**Kick-off: hard-wired swing arm wall sconce**

Hotels and home owners ask for a reading light beside a bed or desk that leaves the table free and shows no cord. We will add a swing arm wall lamp with a shade, 5,000 a year. It is for dry rooms, runs on 120 V, 60 Hz from a wall switch, and takes an E26 A19 LED bulb of up to 9 W (60 mm across, 108 mm long).

It mounts on a 4 in outlet box with two 8-32 screws 88.9 mm apart. Installers find boxes turned to any angle and set up to 6 mm behind the plaster. The lamp must still sit plumb and tight to the wall.

Targets:

- The shade's joint reaches at least 400 mm from the wall. One person sets height and reach by hand, without tools. Sideways aim is needed at the shade only.
- The shade is aimed with one hand, with less than 15 N at its lip, through at least 90 degrees of tilt. No joint may turn a full circle.
- Every joint holds three times the moment of the lamp's own weight. The arm must not drop as the user begins to adjust it.
- A push of 10 N at the arm's outer end, in any direction, does not shift the arm and keeps every piece below 0.6 of yield.
- The part on the wall is at most 140 mm across. The shade is at most 150 mm across and 225 mm long, and the bulb stays inside it.
- The lamp weighs at most 1.3 kg.
- Touchable metal has at most 0.1 ohm to the supply earth, in any pose and during adjustment.

We are a decorative lighting maker. Our presses take single-stage tools only, and lamps are wired by hand at the bench.

---

**What the reach does to the joints**

A reach of 400 mm makes the joint at the wall the hard one. I estimate 0.36 kg of shade, bulb and head joint at 0.42 m, and 0.24 kg of arms and elbow at 0.2 m: about 2 N·m with the arms level. I design for 2.6 N·m there and 1.3 N·m at the elbow. Three times that is 7.8 and 3.9 N·m. The 10 N push adds 10 N × 0.412 m = 4.1 N·m at the wall joint, so three times the weight governs holding. The push governs strength, because it can also come from the side.

**Two arms in one upright plane**

One long arm cannot set height and reach separately. A spring-balanced linkage can, and needs no locking, but a 10 N push would move it. I choose two tubes that fold in one upright plane, with a lock at each joint. The pivots are 197 and 215 mm apart and the first stands 43.5 mm off the wall, which gives 455 mm of reach.

The arms are 13 × 1.5 mm steel tube with M13 × 1 threads. At the inner arm's first thread, weight and push together give 5.7 N·m; over about 78 mm³ that is 73 MPa, 0.31 of the yield of S235. Thread locker and a set screw on a flat keep each tube from turning in the locked joints.

**A lock that fingers can tighten**

A wing 21.5 mm across takes about 0.8 N·m by hand. On an M4 thread that clamps with about 0.8 / (0.2 × 0.004) = 1,000 N. A plain friction face of 10.5 mm mean radius would hold 1,000 N × 0.15 × 10.5 mm = 1.6 N·m, less than the weight alone. Radial teeth with 45 degree flanks hold 10.5 N·m before friction helps. The price is a setting in steps: 48 teeth give 7.5 degrees.

The teeth mesh 0.5 mm deep and the rims stay 0.6 mm apart, so the whole clamp force goes through the teeth. Five disc springs in series sit under the wing, with 1.0 mm of travel in all. One turn back releases 0.7 mm, so they still press. The arm then clicks over the teeth instead of falling. From 1.4 turns the springs would be slack, and a level arm could click down onto the bed. A nut locked on the screw's far end therefore stops the wing after one turn; it sits in a 10.4 mm recess in the base. A thrust washer keyed to the base's post keeps a folding arm from undoing the wing.

**Leads through the joints**

With no cord in sight, the leads must cross both knuckles inside. Each knuckle is therefore a hollow 25 mm ball in two halves. The leads run round a 7 mm post that covers the screw, in a channel 19.2 mm across. They enter by a bevelled window 5.1 mm high, enough for the 4.6 mm sleeve around three 18 AWG leads. A loop in the canopy feeds them as the joints fold.

The window leaves only half a ring where the ball meets its collar. With 16 mm collars that neck would have about 42 mm³. A 10 N push from the side with the arms straight, 10 N × 424 mm, would put some 100 MPa there, over 0.7 of the 140 MPa least yield. The collars are therefore 17.5 mm across, which gives about 68 mm³ and 62 MPa. The price is swing: they meet 99 degrees from straight, where 16 mm would allow 107.

**A head that is simply pushed**

A third wing screw would need two hands for every change of aim, so the head uses friction. A 12.8 mm ball sits in a cone inside a slotted barrel. A spring of 109 N/mm, compressed 2.4 mm, presses it there with about 260 N. The same force loads a fibre washer at the barrel's rear, which helps to hold the roll. The stem tilts through 102 degrees. A key stops the roll at 300 degrees, which protects the leads.

**Any box, any angle**

A narrow strap across the box would follow a box set deep in the plaster. A 120 mm round plate lies on the wall instead, and its 12.7 mm screws still engage 4.7 mm in a box 6 mm back. Eight arc slots cover 15 degrees either side of every 45. A swivel bar on the plate turns 8 degrees more, which closes the gaps.

The bar carries two studs, one above the other. The canopy is only 1 mm thick, so a 3 mm backing plate takes the arm's moment to them. Weight and a 10 N push downward put 76 N on each stud, 22.4 mm from the bar's screws. Over the 14.1 mm³ left beside their slots that is about 121 MPa, over 0.8 of the 140 MPa I count on in DX51D. The bar is therefore of S250GD, which yields at 250 MPa. Stop nuts on the studs are set so that the canopy's rim meets the wall, where it steadies the lamp sideways.

**Shade and mass**

The shade is a cone with a domed crown, about 55,700 mm² of sheet. In 1 mm steel it would weigh 437 g; in aluminium it weighs 152 g. The difference alone would take the lamp past 1.3 kg. It is clamped at its side on the ball's stem, together with a bracket for the lampholder. Flats on the stem keep all of them from turning.

**Earth that ignores the knuckles**

A slack knuckle is a poor conductor. Crossbar, canopy and shade bracket each have an earth lead, and a toothed washer bites a bare patch of the shade. Jumpers cross the knuckles to spring clips in the arms' bare bores.

**Processes for 5,000 a year**

- The shade is spun in two stages with an anneal between, which avoids deep-drawing dies. Its slanted mouth and side hole are milled afterwards.
- The canopy is drawn once and then pierced. The plates, swivel bar and bracket are blanked with simple tools; the two that are bent keep their holes clear of the bends.
- The knuckle halves are hot forged in brass CW617N, then milled, toothed and tapped. Bar stock would turn mostly to chips, as the collar and the pivot lie on crossing axes.
- Neck, stem, collar and canopy nuts are turned from free-cutting brass C360. The barrel is C260, because its rim is rolled.
- The ball's cup is moulded in acetal, and the saddles that fit the shade's curve are zinc die castings.
- Lampholder, terminals, disc springs, bushings, earth clips and standard fasteners are bought.

**Order of assembly**

1. The ball goes into the barrel from behind, and its pin is pressed in from the side. Cup, spring, key, neck and fibre washer follow from behind, and the rim is rolled. The outer arm is then screwed onto the neck.
2. Earth clips and bushings go into the arms, and the arms into their knuckle halves.
3. The first knuckle base is clamped to canopy and backing plate.
4. The leads are fed while the knuckles are open; then each is closed with washer, springs and wing. With the wing one turn back, the stop nut is run to its seat and held by thread locker and a punch mark in the screw's end.
5. Collar, saddles, shade and wired bracket are locked with one nut while the shade is empty. The lampholder follows.
6. On site, the crossbar is screwed to the box, the swivel bar set plumb, the leads connected and the canopy nuts tightened. The bulb goes in last.

**Check against the brief**

- Reach: met, 455 mm with the arms straight out.
- Setting by hand: met; wing screws free both arm joints without tools, and the shade's roll and tilt give the sideways aim.
- Box at any angle and 6 mm deep: met.
- Part on the wall: met, 127 mm.
- Shade: met, 129 mm across its slanted mouth and 201 mm to its long lip. The bulb ends 10 mm inside the short lip.
- Tilt and turning: met, 102 degrees, and no joint passes 300.
- Mass: met, 1.18 kg.
- Holding three times the weight: met at the knuckles, 10.5 N·m against 7.8. The head is to be tested; I estimate 1.1 N·m in tilt and 0.85 in roll, against 0.18 from its weight.
- Aiming force: to be tested. 1.1 N·m at about 150 mm suggests 7 N in tilt; roll takes more when the lip lies nearer the arm's line. Where that line runs through the mouth's centre, 0.85 N·m at 62 mm is about 14 N at the lip's sides, and the weight can add about 1.4 N, which brings it to the limit. If the test shows 15 N or more, the swivel spring must be weaker.
- No drop on freeing: to be tested. I estimate that one turn back, where the stop nut ends the wing's travel, the wall knuckle clicks over at about 3 N·m, against 2 from the weight.
- 10 N push: the knuckles do not shift, with 2 + 4.1 = 6.1 N·m at the wall against 10.5. With the arm upright, a side push puts 4.1 N·m on screws clamped in slots at the wall; that these do not slip is to be tested. The limit of 0.6 of yield is shown for two weak places, with the arms straight out. In the wall knuckle's neck, a push from the side and the weight give 62 + 10 = 72 MPa, 0.51 of 140. In the swivel bar, a push downward and the weight give 121 MPa, 0.48 of 250. It isn't shown for the upright arm, where the side push twists the knuckle's half-open neck with 4.1 N·m, nor for the 2 mm crossbar when the box screws lie across the swivel bar. Both must be worked out before release; above 84 MPa, the collars must grow or the crossbar needs a stronger steel.
- Earth: to be tested on every lamp, also while the shade is being turned, as the swivel barrel has no lead of its own and relies on its contact with the ball.

One further limit: the barrel's slot lies on top, so the shade points straight down only while the outer arm is about level or lower.

design.py (build123d, millimetres) builds the pieces and their assembly, and ends with product, the parts list, where each made piece names the folder of its shop programs. Its other words: bodies: what moves as one, the first standing still; joins: how the copies of a body hold; joints: a tree, each at 0 in the pose drawn; stops: copies that meet at the end of a range; springs: their two ends; cables: drawn only; order: each copy with the way it comes from, and how far; show: about six seconds of the product at work; stands: false if it is held, hung or bolted down; mounted: what a wall, door or bench holds; yearly: how many are made in a year; spec: the ratings, loads, sizes and flows of such a product; turn: leaves its place by turning. Part 1 of 2:

FILE: design.py
"""Swing arm wall sconce: two arms on toothed wing-screw knuckles, a sprung head swivel and a spun shade."""

from math import cos, radians, sqrt, tan

from build123d import *


# Arm lengths from pivot to pivot, and the angles at which the joints are set
INNER_SPAN, OUTER_SPAN = 197, 215
RISE, FOLD, TILT = 52.5, 75, 32.5
WALL_WING_TURN, ELBOW_WING_TURN = 8, 60

# Threads: diameter, pitch
ARM_THREAD, NECK_THREAD, STEM_THREAD = (13, 1), (11, 1), (10, 1)
M3, M4 = (3, 0.5), (4, 0.7)
M3_CLEAR, M4_CLEAR = 3.4, 4.3
STUD_THREAD, BULB_THREAD = (4.17, 25.4 / 32), (26.4, 25.4 / 7)  # 8-32 UNC and E26
EDGE, LEAD_IN = 0.3, 0.7  # chamfers on edges and on thread ends

# Wall mount
CANOPY_D, CANOPY_DEPTH, CANOPY_R = 127, 20.5, 12
CANOPY_T, NIPPLE_HOLE, NIPPLE_HOLE_FLATS, STUD_HOLE = 1, 13.3, 12.3, 4.8
BOX_PITCH = 88.9  # screws of a 4 in NEMA OS 1 outlet box
BOX_SLOTS, BOX_ARC, BOX_SCREW_L = 8, 30, 12.7  # the screws reach a box that is set 1/4 in deep
NUT_D, NUT_H, KNURLS, KNURL_DEPTH = 7, 7.5, 36, 0.15
NUT_TAPPED, NUT_DRILLED, STUD_DRILL, STUD_L, STUD_PROUD, STUD_NUT_H = 5.6, 6.8, 3.4, 19, 4.5, 2.4
SHEET_T, BEND_R, CROSSBAR_D, SUPPLY_HOLE = 2, 2, 120, 22.2
BAR_L, BAR_W, BAR_HOLE, BAR_PITCH, BAR_SLOT = 104, 32, 24, 44, 6  # swivel bar
BAR_KNEE, BAR_LIFT, BAR_RAMP = 31, 5, 30  # its ends are offset over the box screws
BACKING_D, BACKING_T, WELD_STUD_L, WELD_STUD_HOLE = 103, 3, 10, 6
NIPPLE_L, NIPPLE_FLATS, FLATS_L, LOCK_NUT_H = 18, 12, 14.7, 4
STUDS = [(side * BOX_PITCH / 2, 0) for side in (1, -1)]
BAR_SCREWS = [(side * BAR_PITCH / 2, 0) for side in (1, -1)]

# Arms and knuckles
TUBE_D = ARM_THREAD[0]
TUBE_BORE, ENGAGED, ARM_THREADED, ARM_TAPPED = 10, 8, 9, 16  # the tube yields before 8 turns strip
KNUCKLE_D, COLLAR_D, COLLAR_REACH, BLEND_R, RELIEF_R = 25, 17.5, 23, 2, 13.6
SEAM = 0.6  # keeps the rims apart, so that all the clamp force goes through the teeth
COLLAR_TAPPED, COLLAR_DRILLED, SET_SCREW_X, SET_SCREW_L, ARM_FLAT_L = 9.5, 11.5, 20, 3, 7
TEETH, TEETH_D, MESH = 48, 22.8, 0.5  # radial 90 degree teeth, and how deep they engage
CHANNEL_D, CHANNEL_DEPTH, CHANNEL_R = 19.2, 6.2, 1.5  # room for the leads
WINDOW_D, WINDOW_R, WINDOW_END, SILL_Z = 12.2, 2, 7, 1  # their window to the collar
BEVEL_R, BEVEL_ARC = 1.9, 36  # its edges are bevelled on both sides
POST_D, POST_HEX, POST_TAPPED, PIVOT_HOLE, HEX_HOLE = 7, 5.9, 11.5, 7.2, 6
SPOT_D, SPOT_Z, THRUST_D, THRUST_T = 9.2, 8.4, 9, 2
DISCS, DISC_D, DISC_BORE, DISC_T, DISC_FREE = 5, 8, 4.2, 0.4, 0.6  # DIN 2093 A 8, in series
WING_SPAN, WING_H, WING_NOTCH, WING_T, WING_R = 21.5, 14, 10.5, 3, 3
HUB_D, HUB_LAND, DRAFT = 7, 1.5, 5
SHANK_L, SHANK_THREADED = 25.5, 22.5
STOP_Z, STOP_D, STOP_H = 9, 10.4, 3.2  # recess and height of the nut that stops the wing one turn back

# Head swivel: z runs from the ball's centre toward the shade
BARREL_D, BARREL_FRONT, BARREL_BACK, NECK_BACK = 17, 9, -27, -38
MOUTH_D, MOUTH_CHAMFER, SLOT_W = 11.5, 0.5, 8.4
BARREL_BORE, BALL_D, SEAT_ANGLE = 13, 12.8, 22
RIM_T, RIM_R, RIM_BORE, RIM_PLAY, FLANGE_D, FLANGE_T = 0.8, 1, 15.4, 0.3, 15.3, 1.5
FIBRE_BORE, FIBRE_T = 13.1, 0.5
JOURNAL_D, JOURNAL_END, POCKET_D, POCKET_DEPTH = 12.9, -18, 8, 2
KEY_D, KEY_L, KEY_SEAT, TRACK_R, TWIST_SWING = 2.5, 6, 2.7, 6.4, 150  # stop key and its track
SPIGOT_L, WIREWAY, UNDERCUT_D, UNDERCUT_W = 14, 7, 9.6, 2
SPRING_D, SPRING_WIRE, SPRING_COILS, SPRING_FREE = 12.4, 2.2, 2, 14.1
CUP_D, CUP_FRONT, CUP_BACK, GUIDE_D, GUIDE_TAPER, GUIDE_END = 12.7, -4.2, -6.3, 7.7, 0.25, -19
STEM_D, STEM_COLLAR_D, STEM_COLLAR_T, STEM_COLLAR_Z = 8, 13, 3, 12
STEM_FLANGE_D, STEM_FLANGE_T, COLLAR_PLAY = 11.3, 1.2, 0.1  # the flange passes the barrel's mouth
STEM_END, STEM_THREADED, STEM_FLATS, STEM_HOLE, STEM_HOLE_FLATS = 26.5, 6.5, 8.5, 10.3, 8.7
STEM_BORE, THROAT_R, BELL_R, LIP_Z = 6, 2.5, 1, -3  # the wireway and its rounded ends
PIN_D, PIN_L, PIN_FLOOR, PIN_HOLE = 4, 4, 3.9, 4.4
SADDLE_D, OUTER_SADDLE_T = 16, 1
INNER_SADDLE_T = 2

# Shade: z runs from the crown to the mouth
DOME_R, SHADE_L, FLARE, SLANT, HOLE_Z = 37, 185, 9.5, 14, 50
SHADE_T = 1
BRACKET_W, BRACKET_TAIL, SHELF_Z, SHELF_END = 22, 11, 35, 15

# Electric parts
HOLDER_D, HOLDER_H, HOLDER_FLOOR, HOLDER_SEAT, HOLDER_PITCH, TERMINAL_Y = 38, 40, 17, 11, 16, 14
BULB_D, BULB_L, CAP_START, CAP_END = 60, 108, 6, 25  # A19
BLOCK_W, BLOCK_H, BLOCK_SEAT, POLE_PITCH, POLE_Z, POLE_DEPTH = 18, 13, 7, 10, 5, 5
LUG_D, LUG_T, LUG_TAIL, LUG_Z, TOOTHED_T = 8, 0.8, 9, 1.6, 0.5  # earth terminals
TUBE_CLIP_D, TUBE_CLIP_L, TUBE_CLIP_T, TUBE_CLIP_Z = 10.4, 8, 0.4, 12  # earth clips in the arms
CRIMP_D, CRIMP_X = 2.8, 3.55
LEAD_D, SLEEVE_D = 1.9, 4.6  # 18 AWG FEP leads for 300 V, three in a sleeve
LOOP_H, LOOP_R, LOOP_Z = 18, 32, 10  # their loops
BIGHT_R, BIGHT_Y, WAVES, WAVE_Y = 6, 42, 11, -1.5  # slack of the earth jumpers, in canopy and inner arm
BUSHING_LIP, BELL, BARB, BARB_L = 1, 1.5, 0.04, 2  # the barb is a share of the hole
CLIP_D, CLIP_T, CLIP_W, CLIP_REACH = 4, 1.2, 9.5, 8
EARTH_AT, BLOCK_Y, CANOPY_EARTH_AT = (0, 26), -27.5, (26, 22)  # on the crossbar and in the canopy
SHELF_EARTH_AT, GRIP_AT = (-23.5, -5), (-23.5, 5)  # on the socket bracket
HOLDER_SCREWS = [(side * HOLDER_PITCH / 2, 0) for side in (1, -1)]
BLOCK_SCREWS = [(side * POLE_PITCH / 2, BLOCK_Y) for side in (1, -1)]


def shade_radius(z, dome_r=DOME_R):
    """Radius of the cone that leaves the dome on a tangent."""
    return dome_r / cos(radians(FLARE)) + (z - DOME_R) * tan(radians(FLARE))


def seat_z(d):
    """Where the barrel's cone seat, which touches the ball, is d across."""
    return (BALL_D / cos(radians(SEAT_ANGLE)) - d) / 2 / tan(radians(SEAT_ANGLE))


BACKING_Z, BAR_TOP = CANOPY_DEPTH - CANOPY_T - BACKING_T, 2 * SHEET_T + BAR_LIFT
ARM_START, COLLAR_FLOOR, TOOTH = COLLAR_REACH - ENGAGED, COLLAR_REACH - COLLAR_DRILLED, 360 / TEETH
DISC_Z = SPOT_Z + THRUST_T
POST_H, WING_Z = DISC_Z - EDGE, DISC_Z + DISCS * DISC_T
INNER_ARM_L, OUTER_ARM_L = INNER_SPAN - 2 * ARM_START, OUTER_SPAN - ARM_START + NECK_BACK
COLLAR_DRILL = TUBE_D - ARM_THREAD[1]
SILL_W = 2 * sqrt((WINDOW_D / 2 - WINDOW_R) ** 2 - (SILL_Z + WINDOW_R) ** 2)
SPIGOT_END, FLANGE_Z, KEY_R = NECK_BACK - SPIGOT_L, BARREL_BACK + RIM_T + FIBRE_T, TRACK_R - (KEY_SEAT - KEY_D) / 2
RIM_FLOOR, TRACK_END = FLANGE_Z + FLANGE_T + RIM_PLAY, FLANGE_Z + KEY_L + RIM_PLAY
SHADE_SEAT, BRACKET_SEAT = STEM_COLLAR_Z + STEM_COLLAR_T + OUTER_SADDLE_T, SHADE_T + TOOTHED_T + INNER_SADDLE_T
STEM_FLATS_Z, LEAD_BEND = STEM_COLLAR_Z + STEM_COLLAR_T - EDGE, STEM_BORE / 2 + THROAT_R
SIDE_HOLE = Pos(-shade_radius(HOLE_Z), 0, HOLE_Z) * Rot(Y=90 - FLARE)
SHADE_MOUTH = Pos(Z=SHADE_L) * Rot(Y=-SLANT)
TAIL = (SIDE_HOLE * Pos(-BRACKET_TAIL, 0, BRACKET_SEAT + SHEET_T)).position
KNEE_X = TAIL.X + (TAIL.Z - SHELF_Z) * tan(radians(FLARE))
UP, DOWN = (Align.CENTER, Align.CENTER, Align.MIN), (Align.CENTER, Align.CENTER, Align.MAX)

# Frames: z runs from the wall toward the shade
wall = Pos(Z=CANOPY_D / 2) * Rot(Y=-90)
shoulder = wall * Pos(Z=CANOPY_DEPTH + COLLAR_REACH)
nipple = shoulder * Pos(Z=-ARM_START - NIPPLE_L)
inner = shoulder * Rot(Y=RISE)
elbow = inner * Pos(Z=INNER_SPAN)
outer = elbow * Rot(Y=-FOLD)
swivel = outer * Pos(Z=OUTER_SPAN)
stem = swivel * Rot(Y=TILT)
seat = stem * Pos(Z=SHADE_SEAT)
shade = seat * SIDE_HOLE.inverse()
shelf = shade * Pos(Z=SHELF_Z)
block = wall * Pos(0, BLOCK_Y, SHEET_T) * Rot(Z=-90)
earths = [wall * Pos(*EARTH_AT, SHEET_T) * Rot(Z=180), shelf * Pos(*SHELF_EARTH_AT, -SHEET_T) * Rot(180, 0, 20),
          wall * Pos(*CANOPY_EARTH_AT, BACKING_Z) * Rot(180, 0, -140)]
tube_clips = [arm * Pos(Z=ARM_START + TUBE_CLIP_Z) for arm in (inner, outer * Rot(Z=180))]
grip = shelf * Pos(*GRIP_AT, -SHEET_T) * Rot(X=180)
PIVOT = Rot(90, 0, 90)  # z along a knuckle's screw, x along the arm


def turned(*profile):
    """A solid of revolution from (diameter, z) corners."""
    with BuildPart() as piece:
        with BuildSketch(Plane.XZ):
            Polygon(*[(d / 2, z) for d, z in profile], align=None)
        revolve()
    return piece.part


def ring(outside, bore, height):
    with BuildPart() as piece:
        Cylinder(outside / 2, height, align=UP)
        Hole(bore / 2)
    return piece.part


def double_d(d, flats):
    """A round hole with two flats, which keys a piece to a nipple."""
    with BuildSketch(mode=Mode.PRIVATE) as hole:
        Circle(d / 2)
        Rectangle(2 * d, flats, mode=Mode.INTERSECT)
    return hole.sketch


def tube(length, flats=(), far_chamfer=LEAD_IN):
    """Arm tube, chamfered for its threads and deburred for the leads; flats: where those for the set screws start."""
    with BuildPart() as piece:
        Cylinder(TUBE_D / 2, length, align=UP)
        chamfer(piece.edges().sort_by(Axis.Z)[0], LEAD_IN)
        chamfer(piece.edges().sort_by(Axis.Z)[-1], far_chamfer)
        Hole(TUBE_BORE / 2)
        chamfer(piece.edges(Select.LAST).filter_by(GeomType.CIRCLE), EDGE)
        for z in flats:
            with Locations((0, (NIPPLE_FLATS + TUBE_D) / 2, z)):
                Box(TUBE_D, TUBE_D, ARM_FLAT_L, align=UP, mode=Mode.SUBTRACT)
    return piece.part


def canopy_form(inset=0):
    with BuildPart() as form:
        Cylinder(CANOPY_D / 2 - inset, CANOPY_DEPTH - inset, align=UP)
        fillet(form.edges().sort_by(Axis.Z)[-1], CANOPY_R - inset)
    return form.part


def make_canopy():
    with BuildPart() as canopy:
        add(canopy_form())
        add(canopy_form(CANOPY_T), mode=Mode.SUBTRACT)
        Hole(NIPPLE_HOLE / 2)
        with Locations(*STUDS):
            Hole(STUD_HOLE / 2)
    return canopy.part


def make_backing_plate():
    """Carries the arm's moment to the studs; its double-D hole keys the nipple."""
    with BuildPart() as plate:
        Cylinder(BACKING_D / 2, BACKING_T, align=UP)
        with BuildSketch():
            add(double_d(NIPPLE_HOLE, NIPPLE_HOLE_FLATS))
            with Locations(*STUDS):
                Circle(STUD_HOLE / 2)
            with Locations(CANOPY_EARTH_AT):
                Circle(WELD_STUD_HOLE / 2)
        extrude(amount=BACKING_T, mode=Mode.SUBTRACT)
    return plate.part


def make_crossbar():
    """Wider than the hole for the box, so that it lies on the wall however deep the box is set."""
    with BuildPart() as crossbar:
        with BuildSketch():
            Circle(CROSSBAR_D / 2)
            with BuildLine(mode=Mode.PRIVATE):
                slot = CenterArc((0, 0), BOX_PITCH / 2, -BOX_ARC / 2, BOX_ARC)
            with PolarLocations(0, BOX_SLOTS):
                SlotArc(slot, STUD_HOLE, mode=Mode.SUBTRACT)
        extrude(amount=SHEET_T)
        Hole(SUPPLY_HOLE / 2)
        for d, places in (M4[0], BAR_SCREWS), (M4_CLEAR, [EARTH_AT]), (M3_CLEAR, BLOCK_SCREWS):
            with Locations(*places):
                Hole(d / 2)
    return crossbar.part


def make_swivel_bar():
    """Carries the studs. It turns on the supply bushing by the gap between two box slots: plumb on any box."""
    crest = BAR_KNEE + BAR_LIFT / tan(radians(BAR_RAMP))
    half = [(BAR_KNEE, 0), (crest, BAR_LIFT), (BAR_L / 2, BAR_LIFT)]
    with BuildPart() as bar:
        with BuildSketch(Plane.XZ):
            with BuildLine():
                FilletPolyline(*[(-x, z) for x, z in reversed(half)], *half, radius=BEND_R + SHEET_T / 2)
            trace(line_width=SHEET_T)
        extrude(amount=BAR_W / 2, both=True)
        ends = bar.edges().filter_by(Axis.Z).group_by(Axis.X)
        fillet(ends[0] + ends[-1], BEND_R)
        with BuildSketch(), Locations(*BAR_SCREWS):
            SlotCenterToCenter(BAR_SLOT, STUD_HOLE, rotation=90)
        extrude(amount=SHEET_T, both=True, mode=Mode.SUBTRACT)
        Hole(BAR_HOLE / 2)
        with Locations(*STUDS):
            Hole(STUD_THREAD[0] / 2)
    return bar.part


def make_canopy_nut():
    with BuildPart() as nut:
        Cylinder(NUT_D / 2, NUT_H, align=UP)
        chamfer(nut.edges().filter_by(GeomType.CIRCLE), EDGE)
        with BuildSketch(), PolarLocations(NUT_D / 2, KNURLS):
            RegularPolygon(KNURL_DEPTH, 4)
        extrude(amount=NUT_H, mode=Mode.SUBTRACT)
        Cylinder(STUD_DRILL / 2, NUT_DRILLED, align=UP, mode=Mode.SUBTRACT)
        Cylinder(STUD_THREAD[0] / 2, NUT_TAPPED, align=UP, mode=Mode.SUBTRACT)
    return nut.part


def make_wall_nipple():
    with BuildPart() as nipple:
        add(tube(NIPPLE_L))
        with GridLocations(0, NIPPLE_FLATS + TUBE_D, 1, 2):
            Box(TUBE_D, TUBE_D, FLATS_L, align=UP, mode=Mode.SUBTRACT)
    return nipple.part


def knuckle_form():
    with BuildPart() as form:
        with BuildSketch() as outline:
            Circle(KNUCKLE_D / 2)
            Rectangle(COLLAR_REACH, COLLAR_D, align=(Align.MIN, Align.CENTER))
            fillet(outline.vertices().group_by(Axis.X)[-2], BLEND_R)
            split(bisect_by=Plane.XZ)
        revolve(axis=Axis.X)
    return form.part


def knuckle_half(far):
    """A toothed half ball with a full collar, relieved to clear the other half; far is the side of its set screw."""
    with BuildPart() as half:
        add(knuckle_form())
        chamfer(half.edges().filter_by(GeomType.CIRCLE).sort_by(Axis.X)[-1], EDGE)
        with Locations((0, 0, SEAM / 2)):
            Cylinder(RELIEF_R, KNUCKLE_D, align=DOWN, mode=Mode.SUBTRACT)
            Cylinder(TEETH_D / 2, (SEAM + MESH) / 2, align=DOWN)
        Cylinder(CHANNEL_D / 2, 2 * CHANNEL_DEPTH, mode=Mode.SUBTRACT)
        fillet(half.edges(Select.LAST).sort_by(Axis.Z)[-1], CHANNEL_R)
        with Locations(Plane.YZ.offset(COLLAR_REACH)):
            CounterBoreHole(COLLAR_DRILL / 2, TUBE_D / 2, COLLAR_TAPPED, COLLAR_DRILLED)
        with Locations((SET_SCREW_X, 0, far * COLLAR_D / 2)):
            Hole(M3[0] / 2, COLLAR_D / 2)
        # The window for the leads: its sill, bevelled on both sides, keeps them off the teeth
        with BuildSketch(Plane.YZ.offset(WINDOW_END)) as window:
            Circle(WINDOW_D / 2)
            split(bisect_by=Plane.ZX.offset(SILL_Z))
            fillet(window.vertices(), WINDOW_R)
        extrude(amount=ARM_START - WINDOW_END, mode=Mode.SUBTRACT)
        with BuildSketch(Plane.YZ.offset(COLLAR_FLOOR)), Locations((0, SILL_Z - EDGE + BEVEL_R)):
            SlotCenterToCenter(SILL_W + 2 * EDGE, 2 * BEVEL_R)
        extrude(amount=-2 * EDGE, taper=45, mode=Mode.SUBTRACT)
        with BuildSketch(Plane.XZ.rotated((0, 0, -BEVEL_ARC / 2))), Locations((CHANNEL_D / 2, SILL_Z)):
            RegularPolygon(EDGE, 4)
        revolve(revolution_arc=BEVEL_ARC, mode=Mode.SUBTRACT)
        # The gaps between the teeth: all flanks run to the ball's centre, so they bear on their whole length
        gaps = [Rot(Z=TOOTH * (gap + 1 / 4)) * Rot(Y=-TOOTH / 4) * Plane.YZ.location for gap in range(TEETH)]
        with BuildSketch(*[gap * Pos(0, -MESH * sqrt(2), TEETH_D / 2) for gap in gaps]):
            Rectangle(2 * MESH, 2 * MESH, rotation=45)
        extrude(amount=CHANNEL_D - TEETH_D, mode=Mode.SUBTRACT)
    return half.part


def make_knuckle_base():
    """Its post keeps the leads off the screw, and its hexagon holds the thrust washer still."""
    stop = POST_H + STOP_Z
    with BuildPart() as base:
        add(knuckle_half(1))
        with BuildSketch(Plane.XY.offset(-POST_H)):
            RegularPolygon(POST_HEX / 2, 6, major_radius=False)
        extrude(amount=THRUST_T)
        with Locations((0, 0, CHANNEL_DEPTH)):
            Cylinder(POST_D / 2, CHANNEL_DEPTH + POST_H - THRUST_T, align=DOWN)
        with Locations((0, 0, -POST_H)):
            add(turned((0, 0), (M4_CLEAR, 0), (M4_CLEAR, THRUST_T), (M4[0], THRUST_T), (M4[0], POST_TAPPED),
                       (M4_CLEAR, POST_TAPPED), (M4_CLEAR, stop), (STOP_D, stop), (STOP_D, KNUCKLE_D), (0, KNUCKLE_D)),
                mode=Mode.SUBTRACT)
    return base.part


def make_knuckle_cap():
    with BuildPart() as cap:
        add(knuckle_half(-1))
        with Locations((0, 0, KNUCKLE_D / 2)):
            CounterBoreHole(PIVOT_HOLE / 2, SPOT_D / 2, KNUCKLE_D / 2 - SPOT_Z)
    return cap.part


def make_thrust_washer():
    """Keyed to the base, so that folding the arm cannot undo the wing screw."""
    with BuildPart() as washer:
        with BuildSketch():
            Circle(THRUST_D / 2)
            RegularPolygon(HEX_HOLE / 2, 6, major_radius=False, mode=Mode.SUBTRACT)
        extrude(amount=THRUST_T)
    return washer.part


def make_wing_screw():
    tip, root = WING_SPAN / 2, HUB_D / 2 - 1
    with BuildPart() as screw:
        with BuildSketch(Plane.XZ) as wing:
            Polygon((0, 1), (root, 1), (tip, WING_H / 2), (tip, WING_H), (0, WING_NOTCH), align=None)
            mirror(about=Plane.YZ)
            fillet(wing.vertices().filter_by_position(Axis.Y, HUB_LAND, WING_H), WING_R)
        extrude(amount=WING_T / 2, both=True, taper=DRAFT)
        with BuildSketch(Plane.XZ):
            with BuildLine():
                hub = Polyline((0, HUB_LAND + HUB_D / 2), (0, 0), (HUB_D / 2, 0), (HUB_D / 2, HUB_LAND))
                TangentArc(hub @ 1, hub @ 0, tangent=(0, 1))
            make_face()
        revolve()
        Cylinder(M4[0] / 2, SHANK_L, align=DOWN)
        chamfer(screw.edges().sort_by(Axis.Z)[0], LEAD_IN)
    return screw.part


def make_inner_arm():
    return tube(INNER_ARM_L, (0, INNER_ARM_L - ARM_FLAT_L))


def make_outer_arm():
    with BuildPart() as arm:
        add(tube(OUTER_ARM_L, (0,), EDGE))
        with Locations((0, 0, OUTER_ARM_L)):
            Hole(NECK_THREAD[0] / 2, ARM_TAPPED)
    return arm.part

def make_swivel_neck():
    spigot, undercut = NECK_THREAD[0], NECK_BACK - UNDERCUT_W
    with BuildPart() as neck:
        add(turned((0, SPIGOT_END), (spigot, SPIGOT_END), (spigot, undercut), (UNDERCUT_D, undercut),
                   (UNDERCUT_D, NECK_BACK), (TUBE_D, NECK_BACK), (TUBE_D, FLANGE_Z), (FLANGE_D, FLANGE_Z),
                   (FLANGE_D, FLANGE_Z + FLANGE_T), (JOURNAL_D, FLANGE_Z + FLANGE_T),
                   (JOURNAL_D, JOURNAL_END), (0, JOURNAL_END)))
        chamfer(neck.edges().filter_by(GeomType.CIRCLE).sort_by(Axis.Z)[0], LEAD_IN)
        with Locations((0, 0, JOURNAL_END)):
            CounterBoreHole(WIREWAY / 2, POCKET_D / 2, POCKET_DEPTH)
        chamfer(neck.edges().group_by(Axis.Z)[0].sort_by(SortBy.RADIUS)[0], EDGE)
        with BuildSketch(Plane.XY.offset(FLANGE_Z)):  # seat of the stop key
            SlotCenterPoint((FLANGE_D / 2, 0), (TRACK_R, 0), KEY_SEAT)
        extrude(amount=JOURNAL_END - FLANGE_Z, mode=Mode.SUBTRACT)
    return neck.part

def open_barrel(back):
    """The barrel with a straight rim that ends at z = back."""
    with BuildPart() as barrel:
        add(turned((BARREL_D, back), (BARREL_D, BARREL_FRONT - EDGE), (BARREL_D - 2 * EDGE, BARREL_FRONT),
                   (MOUTH_D + 2 * MOUTH_CHAMFER, BARREL_FRONT), (MOUTH_D, BARREL_FRONT - MOUTH_CHAMFER),
                   (MOUTH_D, seat_z(MOUTH_D)), (BARREL_BORE, seat_z(BARREL_BORE)),
                   (BARREL_BORE, RIM_FLOOR), (RIM_BORE, RIM_FLOOR), (RIM_BORE, back)))
        with BuildSketch(Plane.YZ):
            SlotCenterPoint((0, BARREL_FRONT), (0, 0), SLOT_W)
        extrude(amount=BARREL_D, mode=Mode.SUBTRACT)
        with BuildSketch(Plane.XZ):  # for the pivot pin
            Circle(PIN_HOLE / 2)
        extrude(amount=-BARREL_D, mode=Mode.SUBTRACT)
        with BuildSketch(Plane.XY.offset(RIM_FLOOR)):  # the ends of this track stop the twist
            with BuildLine():
                track = CenterArc((0, 0), TRACK_R, -TWIST_SWING, 2 * TWIST_SWING)
            SlotArc(track, KEY_D)
        extrude(amount=TRACK_END - RIM_FLOOR, mode=Mode.SUBTRACT)
    return barrel.part


def make_swivel_barrel():
    with BuildPart() as barrel:
        add(open_barrel(BARREL_BACK))
        with Locations((0, 0, BARREL_BACK)):  # rim rolled over the neck's flange
            add(ring(BARREL_D, TUBE_D + RIM_PLAY, RIM_T))
        fillet(barrel.edges().group_by(Axis.Z)[0].sort_by(SortBy.RADIUS)[-1], RIM_R)
    return barrel.part


def make_swivel_washer():
    """The friction face of the twist, between the neck's flange and the rolled rim."""
    return ring(FLANGE_D, FIBRE_BORE, FIBRE_T)


def make_ball_stem():
    """The shade is clamped against its flange and keyed by its flats."""
    with BuildPart() as ball:
        flange, d = STEM_COLLAR_Z + STEM_FLANGE_T, STEM_THREAD[0]
        add(turned((0, 0), (STEM_D, 0), (STEM_D, STEM_COLLAR_Z), (STEM_FLANGE_D, STEM_COLLAR_Z),
                   (STEM_FLANGE_D, flange), (d, flange), (d, STEM_END), (0, STEM_END)))
        chamfer(ball.edges().sort_by(Axis.Z)[-1], LEAD_IN)
        Sphere(BALL_D / 2, rotation=(0, 0, 180))
        Hole(STEM_BORE / 2)
        fillet(ball.edges(Select.LAST).sort_by(Axis.Z)[-1], BELL_R)
        with BuildSketch(Plane.XY.offset(LEAD_BEND)):  # a rounded throat takes the leads at any tilt
            SlotCenterPoint((-BALL_D / 2, 0), (0, 0), STEM_BORE)
        throat = revolve(axis=Axis((LEAD_BEND, 0, LEAD_BEND), (0, -1, 0)), revolution_arc=90, mode=Mode.PRIVATE)
        add(throat.split(Plane.YZ), mode=Mode.SUBTRACT)
        extrude(throat.faces().sort_by(Axis.X)[-1], BALL_D, mode=Mode.SUBTRACT)
        with BuildSketch(Plane.XY.offset(LIP_Z)):  # a belled back lip clears the leads at the lower stop
            Circle(STEM_BORE / 2)
        revolve(axis=Axis((-LEAD_BEND, 0, LIP_Z), (0, 1, 0)), revolution_arc=90, mode=Mode.SUBTRACT)
        with BuildSketch(Plane.XY.offset(STEM_FLATS_Z)), GridLocations(0, STEM_FLATS + d, 1, 2):
            Rectangle(d, d)
        extrude(amount=STEM_END, mode=Mode.SUBTRACT)
        with BuildSketch(Plane.ZX.offset(PIN_FLOOR)):  # the pivot pin bottoms short of the wireway
            Circle(PIN_D / 2)
        extrude(amount=BALL_D, mode=Mode.SUBTRACT)
    return ball.part


def make_ball_cup():
    """Presses on the ball; its tail lines the spring for the leads."""
    mouth, throat = (BALL_D * sqrt(2) + 2 * z for z in (CUP_FRONT, CUP_BACK))
    return turned((throat, CUP_BACK), (mouth, CUP_FRONT), (CUP_D, CUP_FRONT), (CUP_D, CUP_BACK), (GUIDE_D, CUP_BACK),
                  (GUIDE_D - GUIDE_TAPER, GUIDE_END), (throat + GUIDE_TAPER, GUIDE_END))


def make_swivel_spring():
    return ring(SPRING_D, SPRING_D - 2 * SPRING_WIRE, CUP_BACK - JOURNAL_END)


def make_stem_collar():
    with BuildPart() as collar:
        Cylinder(STEM_COLLAR_D / 2, STEM_COLLAR_T, align=UP)
        chamfer(collar.edges().filter_by(GeomType.CIRCLE), EDGE)
        with Locations(Rot(X=180)):  # slips over the thread and seats on the stem's flange
            CounterBoreHole((STEM_THREAD[0] + COLLAR_PLAY) / 2, (STEM_FLANGE_D + COLLAR_PLAY) / 2, STEM_FLANGE_T)
    return collar.part


def shade_form(dome_r):
    end = SHADE_L + DOME_R
    with BuildPart() as form:
        with BuildSketch(Plane.XZ):
            with BuildLine():
                dome = CenterArc((0, DOME_R), dome_r, -90, 90 - FLARE)
                Polyline(dome @ 1, (shade_radius(end, dome_r), end), (0, end), dome @ 0)
            make_face()
        revolve()
    return form.part


def make_shade():
    with BuildPart() as shell:
        add(shade_form(DOME_R))
        add(shade_form(DOME_R - SHADE_T), mode=Mode.SUBTRACT)
        split(bisect_by=Plane(SHADE_MOUTH), keep=Keep.BOTTOM)
        extrude(SIDE_HOLE * double_d(STEM_HOLE, STEM_HOLE_FLATS), BRACKET_SEAT, both=True, mode=Mode.SUBTRACT)
    return shell.part


def saddle_blank(height):
    with BuildPart() as blank:
        Cylinder(SADDLE_D / 2, height, align=UP)
        extrude(double_d(STEM_HOLE, STEM_HOLE_FLATS), height, mode=Mode.SUBTRACT)
    return blank.part


def make_outer_saddle():
    """A washer, hollowed to the shade's outside."""
    with BuildPart() as saddle:
        add(saddle_blank(OUTER_SADDLE_T + BRACKET_SEAT))
        add(Pos(Z=OUTER_SADDLE_T) * SIDE_HOLE.inverse() * shade_form(DOME_R), mode=Mode.SUBTRACT)
    return saddle.part


def shade_inside(inset):
    """The room in the shade, less an inset, seen from the bracket's seat."""
    return Pos(Z=BRACKET_SEAT) * Rot(X=180) * SIDE_HOLE.inverse() * shade_form(DOME_R - SHADE_T - inset)


def make_inner_saddle():
    """A washer, crowned to the shade's inside."""
    with BuildPart() as saddle:
        add(saddle_blank(BRACKET_SEAT))
        add(shade_inside(TOOTHED_T), mode=Mode.INTERSECT)
    return saddle.part


def make_shade_lock_washer():
    """Bent by the saddle; its teeth bite a bare patch of the shade and earth it."""
    with BuildPart() as washer:
        add(ring(18, 10.5, BRACKET_SEAT))
        add(shade_inside(0), mode=Mode.INTERSECT)
        add(shade_inside(TOOTHED_T), mode=Mode.SUBTRACT)
    return washer.part


def make_socket_bracket():
    with BuildPart() as bracket:
        with BuildSketch(Plane.XZ):
            with BuildLine():
                FilletPolyline((TAIL.X, TAIL.Z), (KNEE_X, SHELF_Z), (SHELF_END, SHELF_Z), radius=BEND_R)
                offset(amount=SHEET_T, side=Side.RIGHT)
            make_face()
        extrude(amount=BRACKET_W / 2, both=True)
        across = bracket.edges().group_by(SortBy.LENGTH)[0]
        fillet(across.group_by(Axis.X)[-1] + across.group_by(Axis.Z)[-1], BEND_R)
        extrude(SIDE_HOLE * double_d(STEM_HOLE, STEM_HOLE_FLATS), BRACKET_SEAT + 2 * SHEET_T, mode=Mode.SUBTRACT)
        with Locations(*HOLDER_SCREWS):  # tapped, so that the holder goes in after the lock nut is tight
            Hole(M3[0] / 2)
        with Locations(SHELF_EARTH_AT, GRIP_AT):
            Hole(M4_CLEAR / 2)
    return bracket.part


def make_lampholder():  # E26
    with BuildPart() as holder:
        Cylinder(HOLDER_D / 2, HOLDER_H, align=UP)
        with Locations((0, 0, HOLDER_H)):
            Hole(BULB_THREAD[0] / 2, HOLDER_H - HOLDER_FLOOR)
            with Locations(*HOLDER_SCREWS):
                CounterBoreHole(M3_CLEAR / 2, M3[0], HOLDER_H - HOLDER_SEAT)
        with GridLocations(0, 2 * TERMINAL_Y, 1, 2):  # push-in terminals
            Hole(LEAD_D / 2 + 0.2, POLE_DEPTH)
    return holder.part


def make_bulb():  # A19 with an E26 cap
    cap = BULB_THREAD[0] / 2
    with BuildPart() as bulb:
        with BuildSketch(Plane.XZ):
            with BuildLine():
                globe = CenterArc((0, BULB_L - BULB_D / 2), BULB_D / 2, 90, -120)
                Polyline(globe @ 1, (cap, CAP_END), (cap, CAP_START), (cap / 3, 0), (0, 0), globe @ 0)
            make_face()
        revolve()
    return bulb.part


def make_terminal_block():
    with BuildPart() as block:
        Box(BLOCK_W, 3 * POLE_PITCH, BLOCK_H, align=UP)
        with Locations((0, 0, BLOCK_H)), GridLocations(0, POLE_PITCH, 1, 2):
            CounterBoreHole(M3_CLEAR / 2, M3[0], BLOCK_H - BLOCK_SEAT)
        with Locations((0, 0, POLE_Z)), GridLocations(BLOCK_W - POLE_DEPTH, POLE_PITCH, 2, 3):
            Cylinder(LEAD_D, POLE_DEPTH, rotation=(0, 90, 0), mode=Mode.SUBTRACT)
    return block.part


def make_ring_terminal():
    with BuildPart() as lug:
        with BuildSketch():
            Circle(LUG_D / 2)
            Rectangle(LUG_D / 2 + LUG_TAIL, 3.4, align=(Align.MIN, Align.CENTER))
        extrude(amount=LUG_T)
        Hole(M4_CLEAR / 2)
        with Locations((LUG_D / 2 + LUG_TAIL - 3, 0, LUG_Z)):
            Cylinder(1.5, 6, rotation=(0, 90, 0))
    return lug.part


def make_earth_stud():  # ISO 13918 PT
    return turned((0, 0), (5.5, 0), (5.5, 0.8), (M4[0], 0.8), (M4[0], WELD_STUD_L), (0, WELD_STUD_L))


def make_earth_clip():
    """A split spring sleeve, drawn at its free size, that grips an arm's bare bore; the earth lead is crimped to it."""
    with BuildPart() as clip:
        with BuildSketch():
            Circle(TUBE_CLIP_D / 2)
            Circle(TUBE_CLIP_D / 2 - TUBE_CLIP_T, mode=Mode.SUBTRACT)
            Rectangle(2, TUBE_CLIP_D, align=(Align.CENTER, Align.MIN), mode=Mode.SUBTRACT)
            with Locations((CRIMP_X, 0)):
                Circle(CRIMP_D / 2)
        extrude(amount=TUBE_CLIP_L)
    return clip.part


def make_bushing(hole, bore, shank):
    """A bell-mouthed lip, a shank and a barb, which is drawn at its free size."""
    end = shank + BARB_L
    return turned((bore, 0), (bore + BELL, -BUSHING_LIP), (hole + BELL, -BUSHING_LIP), (hole + BELL, 0), (hole, 0),
                  (hole, shank), (hole * (1 + BARB), shank), (hole - EDGE, end), (bore, end))


def make_cord_grip():  # a P-clip
    with BuildPart() as clip:
        with BuildSketch(Plane.XZ):
            with Locations((CLIP_REACH, 0)):
                Rectangle(CLIP_REACH + CLIP_W / 2, 2 * CLIP_T, align=(Align.MAX, Align.MIN))
            with Locations((CLIP_REACH, CLIP_D / 2 + CLIP_T)):
                Circle(CLIP_D / 2 + CLIP_T)
                Circle(CLIP_D / 2, mode=Mode.SUBTRACT)
        extrude(amount=CLIP_W / 2, both=True)
        Hole(M4_CLEAR / 2)
    return clip.part


def make_screw(size, length):
    d = size[0]
    with BuildPart() as screw:
        Cylinder(0.95 * d, 0.75 * d, align=UP)
        fillet(screw.edges().sort_by(Axis.Z)[-1], 0.4 * d)
        with Locations((0, 0, d)), PolarLocations(0, 2, angular_range=180):
            Box(d, d / 5, d, mode=Mode.SUBTRACT)
        Cylinder(d / 2, length, align=DOWN)
    return screw.part


def make_stud(size, length):
    with BuildPart() as stud:
        Cylinder(size[0] / 2, length, align=DOWN)
        chamfer(stud.edges().sort_by(Axis.Z)[0], EDGE)
        with BuildSketch():
            RegularPolygon(size[0] / 4, 6, major_radius=False)
        extrude(amount=-0.4 * size[0], mode=Mode.SUBTRACT)
    return stud.part


def make_nut(size, across_flats, height):
    with BuildPart() as nut:
        with BuildSketch():
            RegularPolygon(across_flats / 2, 6, major_radius=False)
        extrude(amount=height)
        Hole(size[0] / 2)
    return nut.part


if __name__ == "__main__":
    base, cap = make_knuckle_base(), make_knuckle_cap()
    bases = [shoulder * PIVOT * Rot(Y=180), outer * PIVOT * Rot(X=180)]
    wings = [shoulder * PIVOT * Rot(Z=WALL_WING_TURN), elbow * PIVOT * Rot(Z=RISE + ELBOW_WING_TURN)]
    collars = shoulder * Rot(Y=180), inner, elbow * Rot(Y=180), outer
    tube_ends = [nipple, *(frame * Pos(Z=ARM_START) for frame in collars)]
    behind, on_flat = Pos(Z=-SHEET_T) * Rot(X=180), Pos(0, NIPPLE_FLATS / 2 + SET_SCREW_L, SET_SCREW_X) * Rot(X=-90)
    stud_nuts = [wall * Pos(*at, z) for z in (BAR_TOP, BACKING_Z - STUD_NUT_H) for at in STUDS]
    m4_nuts = earths[0] * behind, earths[1] * behind, grip * behind, earths[2] * Pos(Z=TOOTHED_T + LUG_T)
    assembly = Compound(children=[
        wall * make_crossbar(),  # Crossbar-1
        *[wall * Pos(*at, SHEET_T) * make_screw(STUD_THREAD, BOX_SCREW_L) for at in STUDS],  # Box screw
        wall * Pos(Z=1.5 * SHEET_T) * make_swivel_bar(),  # Swivel bar-1
        *[wall * Pos(*at, 2 * SHEET_T) * make_screw(M4, 8) for at in BAR_SCREWS],  # Bar screw
        *[wall * Pos(*at, CANOPY_DEPTH + STUD_PROUD) * make_stud(STUD_THREAD, STUD_L) for at in STUDS],  # Canopy screw
        *[place * make_nut(STUD_THREAD, 6.35, STUD_NUT_H) for place in stud_nuts],  # Stud nut
        wall * Pos(Z=SHEET_T) * Rot(X=180) * make_bushing(SUPPLY_HOLE, 19, SHEET_T + EDGE),  # Supply bushing-1
        block * make_terminal_block(),  # Terminal block-1
        *[wall * Pos(*at, SHEET_T + BLOCK_SEAT) * make_screw(M3, 12) for at in BLOCK_SCREWS],  # Block screw
        *[place * ring(LUG_D, M4_CLEAR, TOOTHED_T) for place in earths],  # Earth lock washer
        *[place * Pos(Z=TOOTHED_T) * make_ring_terminal() for place in earths],  # Ring terminal
        *[place * Pos(Z=TOOTHED_T + LUG_T) * make_screw(M4, 8) for place in earths[:2]],  # Earth screw
        earths[2] * Pos(Z=-BACKING_T) * make_earth_stud(),  # Earth stud-1
        *[wall * Pos(at) * Rot(X=180) * make_nut(M3, 5.5, 2.4) for at in BLOCK_SCREWS],  # Nut M3
        *[place * make_nut(M4, 7, 3.2) for place in m4_nuts],  # Nut M4
        wall * make_canopy(),  # Canopy-1
        *[wall * Pos(*at, CANOPY_DEPTH) * make_canopy_nut() for at in STUDS],  # Canopy nut
        nipple * make_wall_nipple(),  # Wall nipple-1
        wall * Pos(Z=BACKING_Z) * make_backing_plate(),  # Backing plate-1
        wall * Pos(Z=BACKING_Z) * Rot(X=180) * make_nut(ARM_THREAD, 17, LOCK_NUT_H),  # Wall lock nut-1
        *[place * base for place in bases],  # Knuckle base
        inner * PIVOT * cap,  # Knuckle cap-1
        inner * Pos(Z=ARM_START) * make_inner_arm(),  # Inner arm-1
        elbow * PIVOT * Rot(Z=180) * cap,  # Knuckle cap-2
        *[place * on_flat * make_stud(M3, SET_SCREW_L) for place in collars],  # Set screw
        *[place * Pos(Z=-DISC_Z) * make_thrust_washer() for place in bases],  # Thrust washer
        *[place * Pos(Z=DISC_Z) * ring(DISC_D, DISC_BORE, DISCS * DISC_T) for place in wings],  # Disc spring stack
        *[place * Pos(Z=WING_Z) * make_wing_screw() for place in wings],  # Wing screw
        *[place * Pos(Z=-STOP_Z - M4[1] - STOP_H) * make_nut(M4, 7, STOP_H) for place in wings],  # Stop nut
        *[place * make_earth_clip() for place in tube_clips],  # Earth clip
        outer * Pos(Z=ARM_START) * make_outer_arm(),  # Outer arm-1
        *[place * make_bushing(TUBE_BORE, 8.6, 7) for place in tube_ends],  # Arm bushing
        swivel * make_swivel_neck(),  # Swivel neck-1
        swivel * Pos(Z=FLANGE_Z - FIBRE_T) * make_swivel_washer(),  # Swivel washer-1
        swivel * make_swivel_barrel(),  # Swivel barrel-1
        swivel * Pos(KEY_R, 0, FLANGE_Z) * Cylinder(KEY_D / 2, KEY_L, align=UP),  # Stop key-1
        swivel * Pos(Z=JOURNAL_END) * make_swivel_spring(),  # Swivel spring-1
        swivel * make_ball_cup(),  # Ball cup-1
        stem * make_ball_stem(),  # Ball stem-1
        stem * Pos(Y=PIN_FLOOR) * Rot(X=-90) * ring(PIN_D, 2.4, PIN_L),  # Pivot pin-1
        stem * Pos(Z=STEM_COLLAR_Z) * make_stem_collar(),  # Stem collar-1
        seat * Pos(Z=-OUTER_SADDLE_T) * make_outer_saddle(),  # Outer saddle-1
        shade * make_shade(),  # Shade-1
        seat * Pos(Z=BRACKET_SEAT) * Rot(X=180) * make_shade_lock_washer(),  # Shade lock washer-1
        seat * Pos(Z=BRACKET_SEAT) * Rot(X=180) * make_inner_saddle(),  # Inner saddle-1
        shade * make_socket_bracket(),  # Socket bracket-1
        seat * Pos(Z=BRACKET_SEAT + SHEET_T) * make_nut(STEM_THREAD, 14, LOCK_NUT_H),  # Shade lock nut-1
        grip * make_cord_grip(),  # Cord grip-1
        grip * Pos(Z=2 * CLIP_T) * make_screw(M4, 8),  # Grip screw-1
        shelf * make_lampholder(),  # Lampholder-1
        *[shelf * Pos(*at, HOLDER_SEAT) * make_screw(M3, 16) for at in HOLDER_SCREWS],  # Holder screw
        shelf * Pos(Z=HOLDER_FLOOR) * make_bulb(),  # Bulb-1
    ])


def point(frame, x=0, y=0, z=0):
    return (frame * Pos(x, y, z)).position


def way(frame, x=0, y=0, z=1):
    return (point(frame, x, y, z) - frame.position).normalized()


def via(body, frame, at, heading=(0, 0, 1)):
    return [body, point(frame, *at), way(frame, *heading)]

def pole(number, side=1):
    return via("mount", block, (side * (BLOCK_W / 2 - POLE_DEPTH), number * POLE_PITCH, POLE_Z), (1, 0, 0))


def round_canopy(u=0, v=0, turns=(195, 150, 110)):
    """From the terminal block into a service loop behind the backing plate."""
    loop = [(245, BOX_PITCH / 2), *((turn, LOOP_R) for turn in turns)]
    return [via("mount", wall * Rot(Z=turn), (radius - v, 0, LOOP_Z + u), (0, -1, 0)) for turn, radius in loop]


def into_nipple(u, v=0):
    return [via("mount", wall, (LOOP_R / 6 + u, LOOP_R * 2 / 3, LOOP_Z - v), (0, -1, 0)),
            via("mount", wall, (u, TUBE_D / 2, LOOP_Z / 2 - v), (0, -1, 0)), via("mount", nipple, (u, v, 0))]


def round_post(before, after, frame, bend, stations, u=0, v=0):
    """Across a knuckle, from one half to the other. Stations are a place and a heading, each (aside, deep, along)."""
    side, run = 1 if bend > 0 else -1, []
    for body, half, end in (before, frame, -1), (after, frame * Rot(Y=bend), 1):
        for station in stations[::-end]:
            at, heading = (Vector(-side * aside, -end * side * deep, end * along) for aside, deep, along in station)
            run.append(via(body, half, at + (u, v), heading * -end))
    return run

def through_arms(u=0, v=0):
    """The leads' way to the cord grip. They slide in the bushings, and their loop in the canopy feeds the joints."""
    return [*round_canopy(-v, -u), *into_nipple(u - 1, v), *round_post(*WALL_KNUCKLE, SLEEVE_WAY, u, v),
            *round_post(*ELBOW_KNUCKLE, SLEEVE_WAY, u, v), via("outer arm", swivel, (u, v, -OUTER_SPAN / 2)),
            via("barrel", swivel, (u, v, CUP_BACK)), via("head", stem, (u, v, LEAD_BEND)),
            via("head", stem, (u, v, STEM_END)),
            via("head", grip, (CLIP_REACH - SHEET_T - v, -BRACKET_W / 2, -POLE_DEPTH + u), (1, -1, 3)),
            *(via("head", grip, (CLIP_REACH - v, y, CLIP_D / 2 + CLIP_T + u), (0, 1, 0))
              for y in (-CLIP_W / 2, CLIP_W / 2))]


def to_holder(side):
    """A loop over the bracket, into one of the holder's terminals."""
    return [via("head", shelf, (-HOLDER_PITCH / 2, (side - 1) * TERMINAL_Y / 2, -LOOP_H), (1, side, 0)),
            via("head", shelf, (0, side * TERMINAL_Y, POLE_DEPTH))]


def to_earth(body, place, heading=-1):
    return via(body, place, (LUG_D / 2 + LUG_TAIL, 0, TOOTHED_T + LUG_Z), (heading, 0, 0))


def on_clip(body, place, z=0):
    return via(body, place, (CRIMP_X, 0, z))


def in_bight(turns=(60, 135, 200)):
    """Slack of the wall knuckle's jumper, behind the backing plate."""
    return [via("mount", wall * Pos(Y=BIGHT_Y) * Rot(Z=turn), (BIGHT_R, 0, LOOP_Z), (0, 1, 0)) for turn in turns]


def in_waves():
    """Slack of the elbow's jumper: waves beside the sleeve, which pull out as the elbow folds the other way."""
    start = ARM_START + TUBE_CLIP_Z + TUBE_CLIP_L
    step = (INNER_SPAN - COLLAR_REACH - start) / WAVES
    return [via("inner arm", inner, (-CRIMP_X * (-1) ** n, WAVE_Y, start + n * step)) for n in range(1, WAVES)]


def cable(d, colour, *through):
    return {"d": d, "finish": f"{colour} plastic", "through": through}


def lead(colour, number, *end):
    lay = Vector(LEAD_D / sqrt(3), 0).rotate(Axis.Z, 120 * number)
    return cable(LEAD_D, colour, pole(number), *through_arms(lay.X, lay.Y), *end)


def supply(colour, number):
    """A house wire, behind its breaker and wall switch: from the wall box to the terminal block."""
    return cable(LEAD_D, colour, *[via("mount", wall, (number * SLEEVE_D, -SLEEVE_D, z)) for z in (-LOOP_Z, SHEET_T)],
                 pole(number, -1))


def thread(size, start, end, male=False, axis=Axis.Z):
    return {"male": male, "d": size[0], "pitch": size[1], "from": axis.direction * start, "to": axis.direction * end}


def made(folder, material, finish, *threads, **more):
    return {"folder": folder, "material": material, "finish": finish, "threads": threads, **more}


def bought(name, material, finish, *threads, **more):
    return {"bought": name, "material": material, "finish": finish, "threads": threads, **more}


def put(direction, *copies, travel=30):
    """One step for each copy, all from the same side."""
    return [{"put": [copy], "from": direction, "travel": travel} for copy in copies]


def put_in_shade(copy, shift):
    """In by the shade's mouth, then sideways onto the stem."""
    return {"put": [copy], "path": [way(stem) * shift, way(shade) * SHADE_L]}


def hinge(name, on, moves, frame, axis, ends, **more):
    return dict(name=name, type="hinge", on=on, moves=moves, at=point(frame), axis=axis, range=ends, **more)


def wing_screw(name, on, frame):
    return {**hinge(name, on, name, frame, NEAR, [0, SLACKEN], pitch=M4[1]), "type": "screw"}


def lift(name, on, moves, frame, axis):
    """The halves of a knuckle part against its disc springs, as the teeth ride over each other."""
    joint = hinge(f"{name} lift", on, moves, frame, axis, [0, LIFT], after={f"{name} wing": SLACKEN})
    return {**joint, "type": "slide"}


def freed(name):
    return {f"{name} wing": SLACKEN, f"{name} lift": MESH}


def disc_springs(copy, name, frame):
    """Flat under a tight wing. One turn back they press with 90 N, and with 220 N as the arm clicks over a tooth."""
    return {"copy": copy, "from": [f"{name} washer", point(frame, y=-DISC_Z)],
            "to": [f"{name} wing", point(frame, y=-WING_Z)]}


BLACK, GUNMETAL, ZINC = "#302d2b matt paint", "#6f6d68 nickel", "zinc steel"
NEAR, FAR, ROOM, BEHIND, TILT_AXIS = [0, -1, 0], [0, 1, 0], [-1, 0, 0], [1, 0, 0], way(swivel, 0, 1, 0)
SLACKEN, LIFT = 360, M4[1]
KNUCKLE_SWING, TILT_DOWN, TILT_UP = 99, -11, 91.5
SHOULDER_ENDS, ELBOW_ENDS = [-KNUCKLE_SWING - RISE, KNUCKLE_SWING - RISE], [FOLD - KNUCKLE_SWING, FOLD + KNUCKLE_SWING]
TWIST_ENDS, TILT_ENDS = [-TWIST_SWING, TWIST_SWING], [TILT_DOWN - TILT, TILT_UP - TILT]
COLLAR_THREAD = thread(ARM_THREAD, COLLAR_REACH, COLLAR_REACH - COLLAR_TAPPED, axis=Axis.X)
ARM_END_THREAD = thread(ARM_THREAD, 0, ARM_THREADED, True)
WALL_KNUCKLE, ELBOW_KNUCKLE = ("mount", "inner arm", shoulder, RISE), ("inner arm", "outer arm", elbow, -FOLD)
SLEEVE_WAY = [((0.7, -1.9, COLLAR_REACH), (0, 0, -1)), ((0.2, 3.3, COLLAR_FLOOR), (0.2, 0.2, -1)),
              ((6, 1.6, 0.7), (0.1, -0.3, -1))]
BOND_WAY = [((-3.3, -0.2, COLLAR_REACH), (0, 0, -1)), ((-3, 1.9, COLLAR_FLOOR), (0, 0.4, -1)),
            ((-2.9, 2, 6), (-0.1, -0.4, -1))]
BUSHED = "Wall nipple-1", "Wall nipple-1", "Inner arm-1", "Inner arm-1", "Outer arm-1"
LOCKED = [("Wall nipple-1", "Knuckle base-1"), ("Inner arm-1", "Knuckle cap-1"), ("Inner arm-1", "Knuckle cap-2"),
          ("Outer arm-1", "Knuckle base-2"), ("Swivel neck-1", "Outer arm-1"),
          ("Stop nut-1", "Wing screw-1"), ("Stop nut-2", "Wing screw-2")]

product = {
    "name": "Swing arm wall sconce",
    "yearly": 5000,
    "pieces": {
        "Canopy": made("canopy", "steel DC01", BLACK),
        "Crossbar": made("crossbar", "galvanised steel DX51D", ZINC),
        "Swivel bar": made("swivel_bar", "galvanised steel S250GD", ZINC),
        "Backing plate": made("backing_plate", "galvanised steel DX51D", ZINC),
        "Canopy nut": made("canopy_nut", "brass C360", "blackened brass"),
        "Wall nipple": made("wall_nipple", "mild steel S235", ZINC, thread(ARM_THREAD, 0, NIPPLE_L, True)),
        "Knuckle base": made("knuckle_base", "brass CW617N", GUNMETAL, COLLAR_THREAD,
                             thread(M4, THRUST_T - POST_H, POST_TAPPED - POST_H)),
        "Knuckle cap": made("knuckle_cap", "brass CW617N", GUNMETAL, COLLAR_THREAD),
        "Thrust washer": made("thrust_washer", "steel C45", GUNMETAL),  # greased
        "Wing screw": made("wing_screw", "steel C45", GUNMETAL, thread(M4, SHANK_THREADED - SHANK_L, -SHANK_L, True)),
        "Inner arm": made("inner_arm", "mild steel S235", BLACK, ARM_END_THREAD,
                          thread(ARM_THREAD, INNER_ARM_L - ARM_THREADED, INNER_ARM_L, True)),
        "Outer arm": made("outer_arm", "mild steel S235", BLACK, ARM_END_THREAD,
                          thread(NECK_THREAD, OUTER_ARM_L - ARM_TAPPED, OUTER_ARM_L)),
        "Swivel neck": made("swivel_neck", "brass C360", GUNMETAL, thread(NECK_THREAD, NECK_BACK, SPIGOT_END, True)),
        "Swivel barrel": made("swivel_barrel", "brass C260", GUNMETAL, set=True),
        "Swivel washer": made("swivel_washer", "card", "#8a3b2c plastic"),  # vulcanised fibre
        "Swivel spring": made("swivel_spring", "spring steel", "blackened steel"),
        "Ball cup": made("ball_cup", "acetal (POM)", "black plastic"),
        "Ball stem": made("ball_stem", "brass C360", GUNMETAL,
                          thread(STEM_THREAD, STEM_END - STEM_THREADED, STEM_END, True)),
        "Stem collar": made("stem_collar", "brass C360", GUNMETAL),
        "Outer saddle": made("outer_saddle", "zinc", GUNMETAL),
        "Inner saddle": made("inner_saddle", "zinc", "zinc"),
        "Shade": made("shade", "aluminium 3003-H14", BLACK),  # a 3003-O blank, which spinning hardens
        "Socket bracket": made("socket_bracket", "galvanised steel DX51D", ZINC),
        "Lampholder": bought("E26 phenolic keyless lampholder 125 V 75 W", "bakelite", "black plastic",
                             thread(BULB_THREAD, HOLDER_H, HOLDER_FLOOR), grams=35),
        "Bulb": bought("LED bulb A19 E26 120 V 9 W", "PC", "white plastic",
                       thread(BULB_THREAD, CAP_END, CAP_START, True), grams=35),
        "Terminal block": bought("3-pole mains terminal block 300 V 10 A", "PA6", "white plastic", grams=10),
        "Ring terminal": bought("crimp ring terminal M4, 18 AWG", "copper", "tin"),
        "Earth stud": bought("weld stud ISO 13918 PT M4 x 10", "steel", "copper", thread(M4, 1, WELD_STUD_L, True)),
        "Earth clip": bought("spring clip earth terminal for a 10 mm tube bore, 18 AWG", "phosphor bronze", "tin",
                             flexible=True),
        "Cord grip": bought("nylon P-clip for 4 mm cable", "PA6", "black plastic"),
        "Supply bushing": bought("nylon snap bushing for a 22.2 mm hole", "PA6", "black plastic"),
        "Arm bushing": bought("barbed nylon wire bushing for a 10 mm hole", "PA6", "black plastic"),
        "Disc spring stack": bought(f"{DISCS} disc springs DIN 2093 A 8 in series, {DISCS * DISC_FREE:g} mm free",
                                    "spring steel", "steel"),
        "Shade lock washer": bought("toothed lamp lock washer for M10, 0.5 thick", "steel", ZINC),
        "Earth lock washer": bought("toothed lock washer DIN 6797 A 4.3", "steel", ZINC),
        "Wall lock nut": bought("serrated lamp lock nut M13x1", "steel", ZINC, thread(ARM_THREAD, 0, LOCK_NUT_H)),
        "Shade lock nut": bought("serrated lamp lock nut M10x1", "steel", ZINC, thread(STEM_THREAD, 0, LOCK_NUT_H)),
        "Canopy screw": bought("headless stud 8-32 x 3/4 in", "steel", ZINC, thread(STUD_THREAD, 0, -STUD_L, True)),
        "Stud nut": bought("small pattern hex nut 8-32", "steel", ZINC, thread(STUD_THREAD, 0, STUD_NUT_H)),
        "Stop nut": bought("nickel-plated hex nut M4", "steel", GUNMETAL, thread(M4, 0, STOP_H)),
        "Box screw": bought("pan head screw 8-32 x 1/2 in", "steel", ZINC, thread(STUD_THREAD, 0, -BOX_SCREW_L, True)),
        "Pivot pin": bought("spring pin ISO 8752 4 x 4", "spring steel", "blackened steel"),
        "Set screw": {"bought": "ISO4026 M3x3"},
        "Bar screw": {"bought": "ISO7045 M4x8"},
        "Stop key": {"bought": "ISO2338 2.5x6"},
        "Earth screw": {"bought": "ISO7045 M4x8"},
        "Grip screw": {"bought": "ISO7045 M4x8"},
        "Block screw": {"bought": "ISO7045 M3x12"},
        "Holder screw": {"bought": "ISO7045 M3x16"},
        "Nut M3": {"bought": "ISO4032 M3"},
        "Nut M4": {"bought": "ISO4032 M4"},
    },
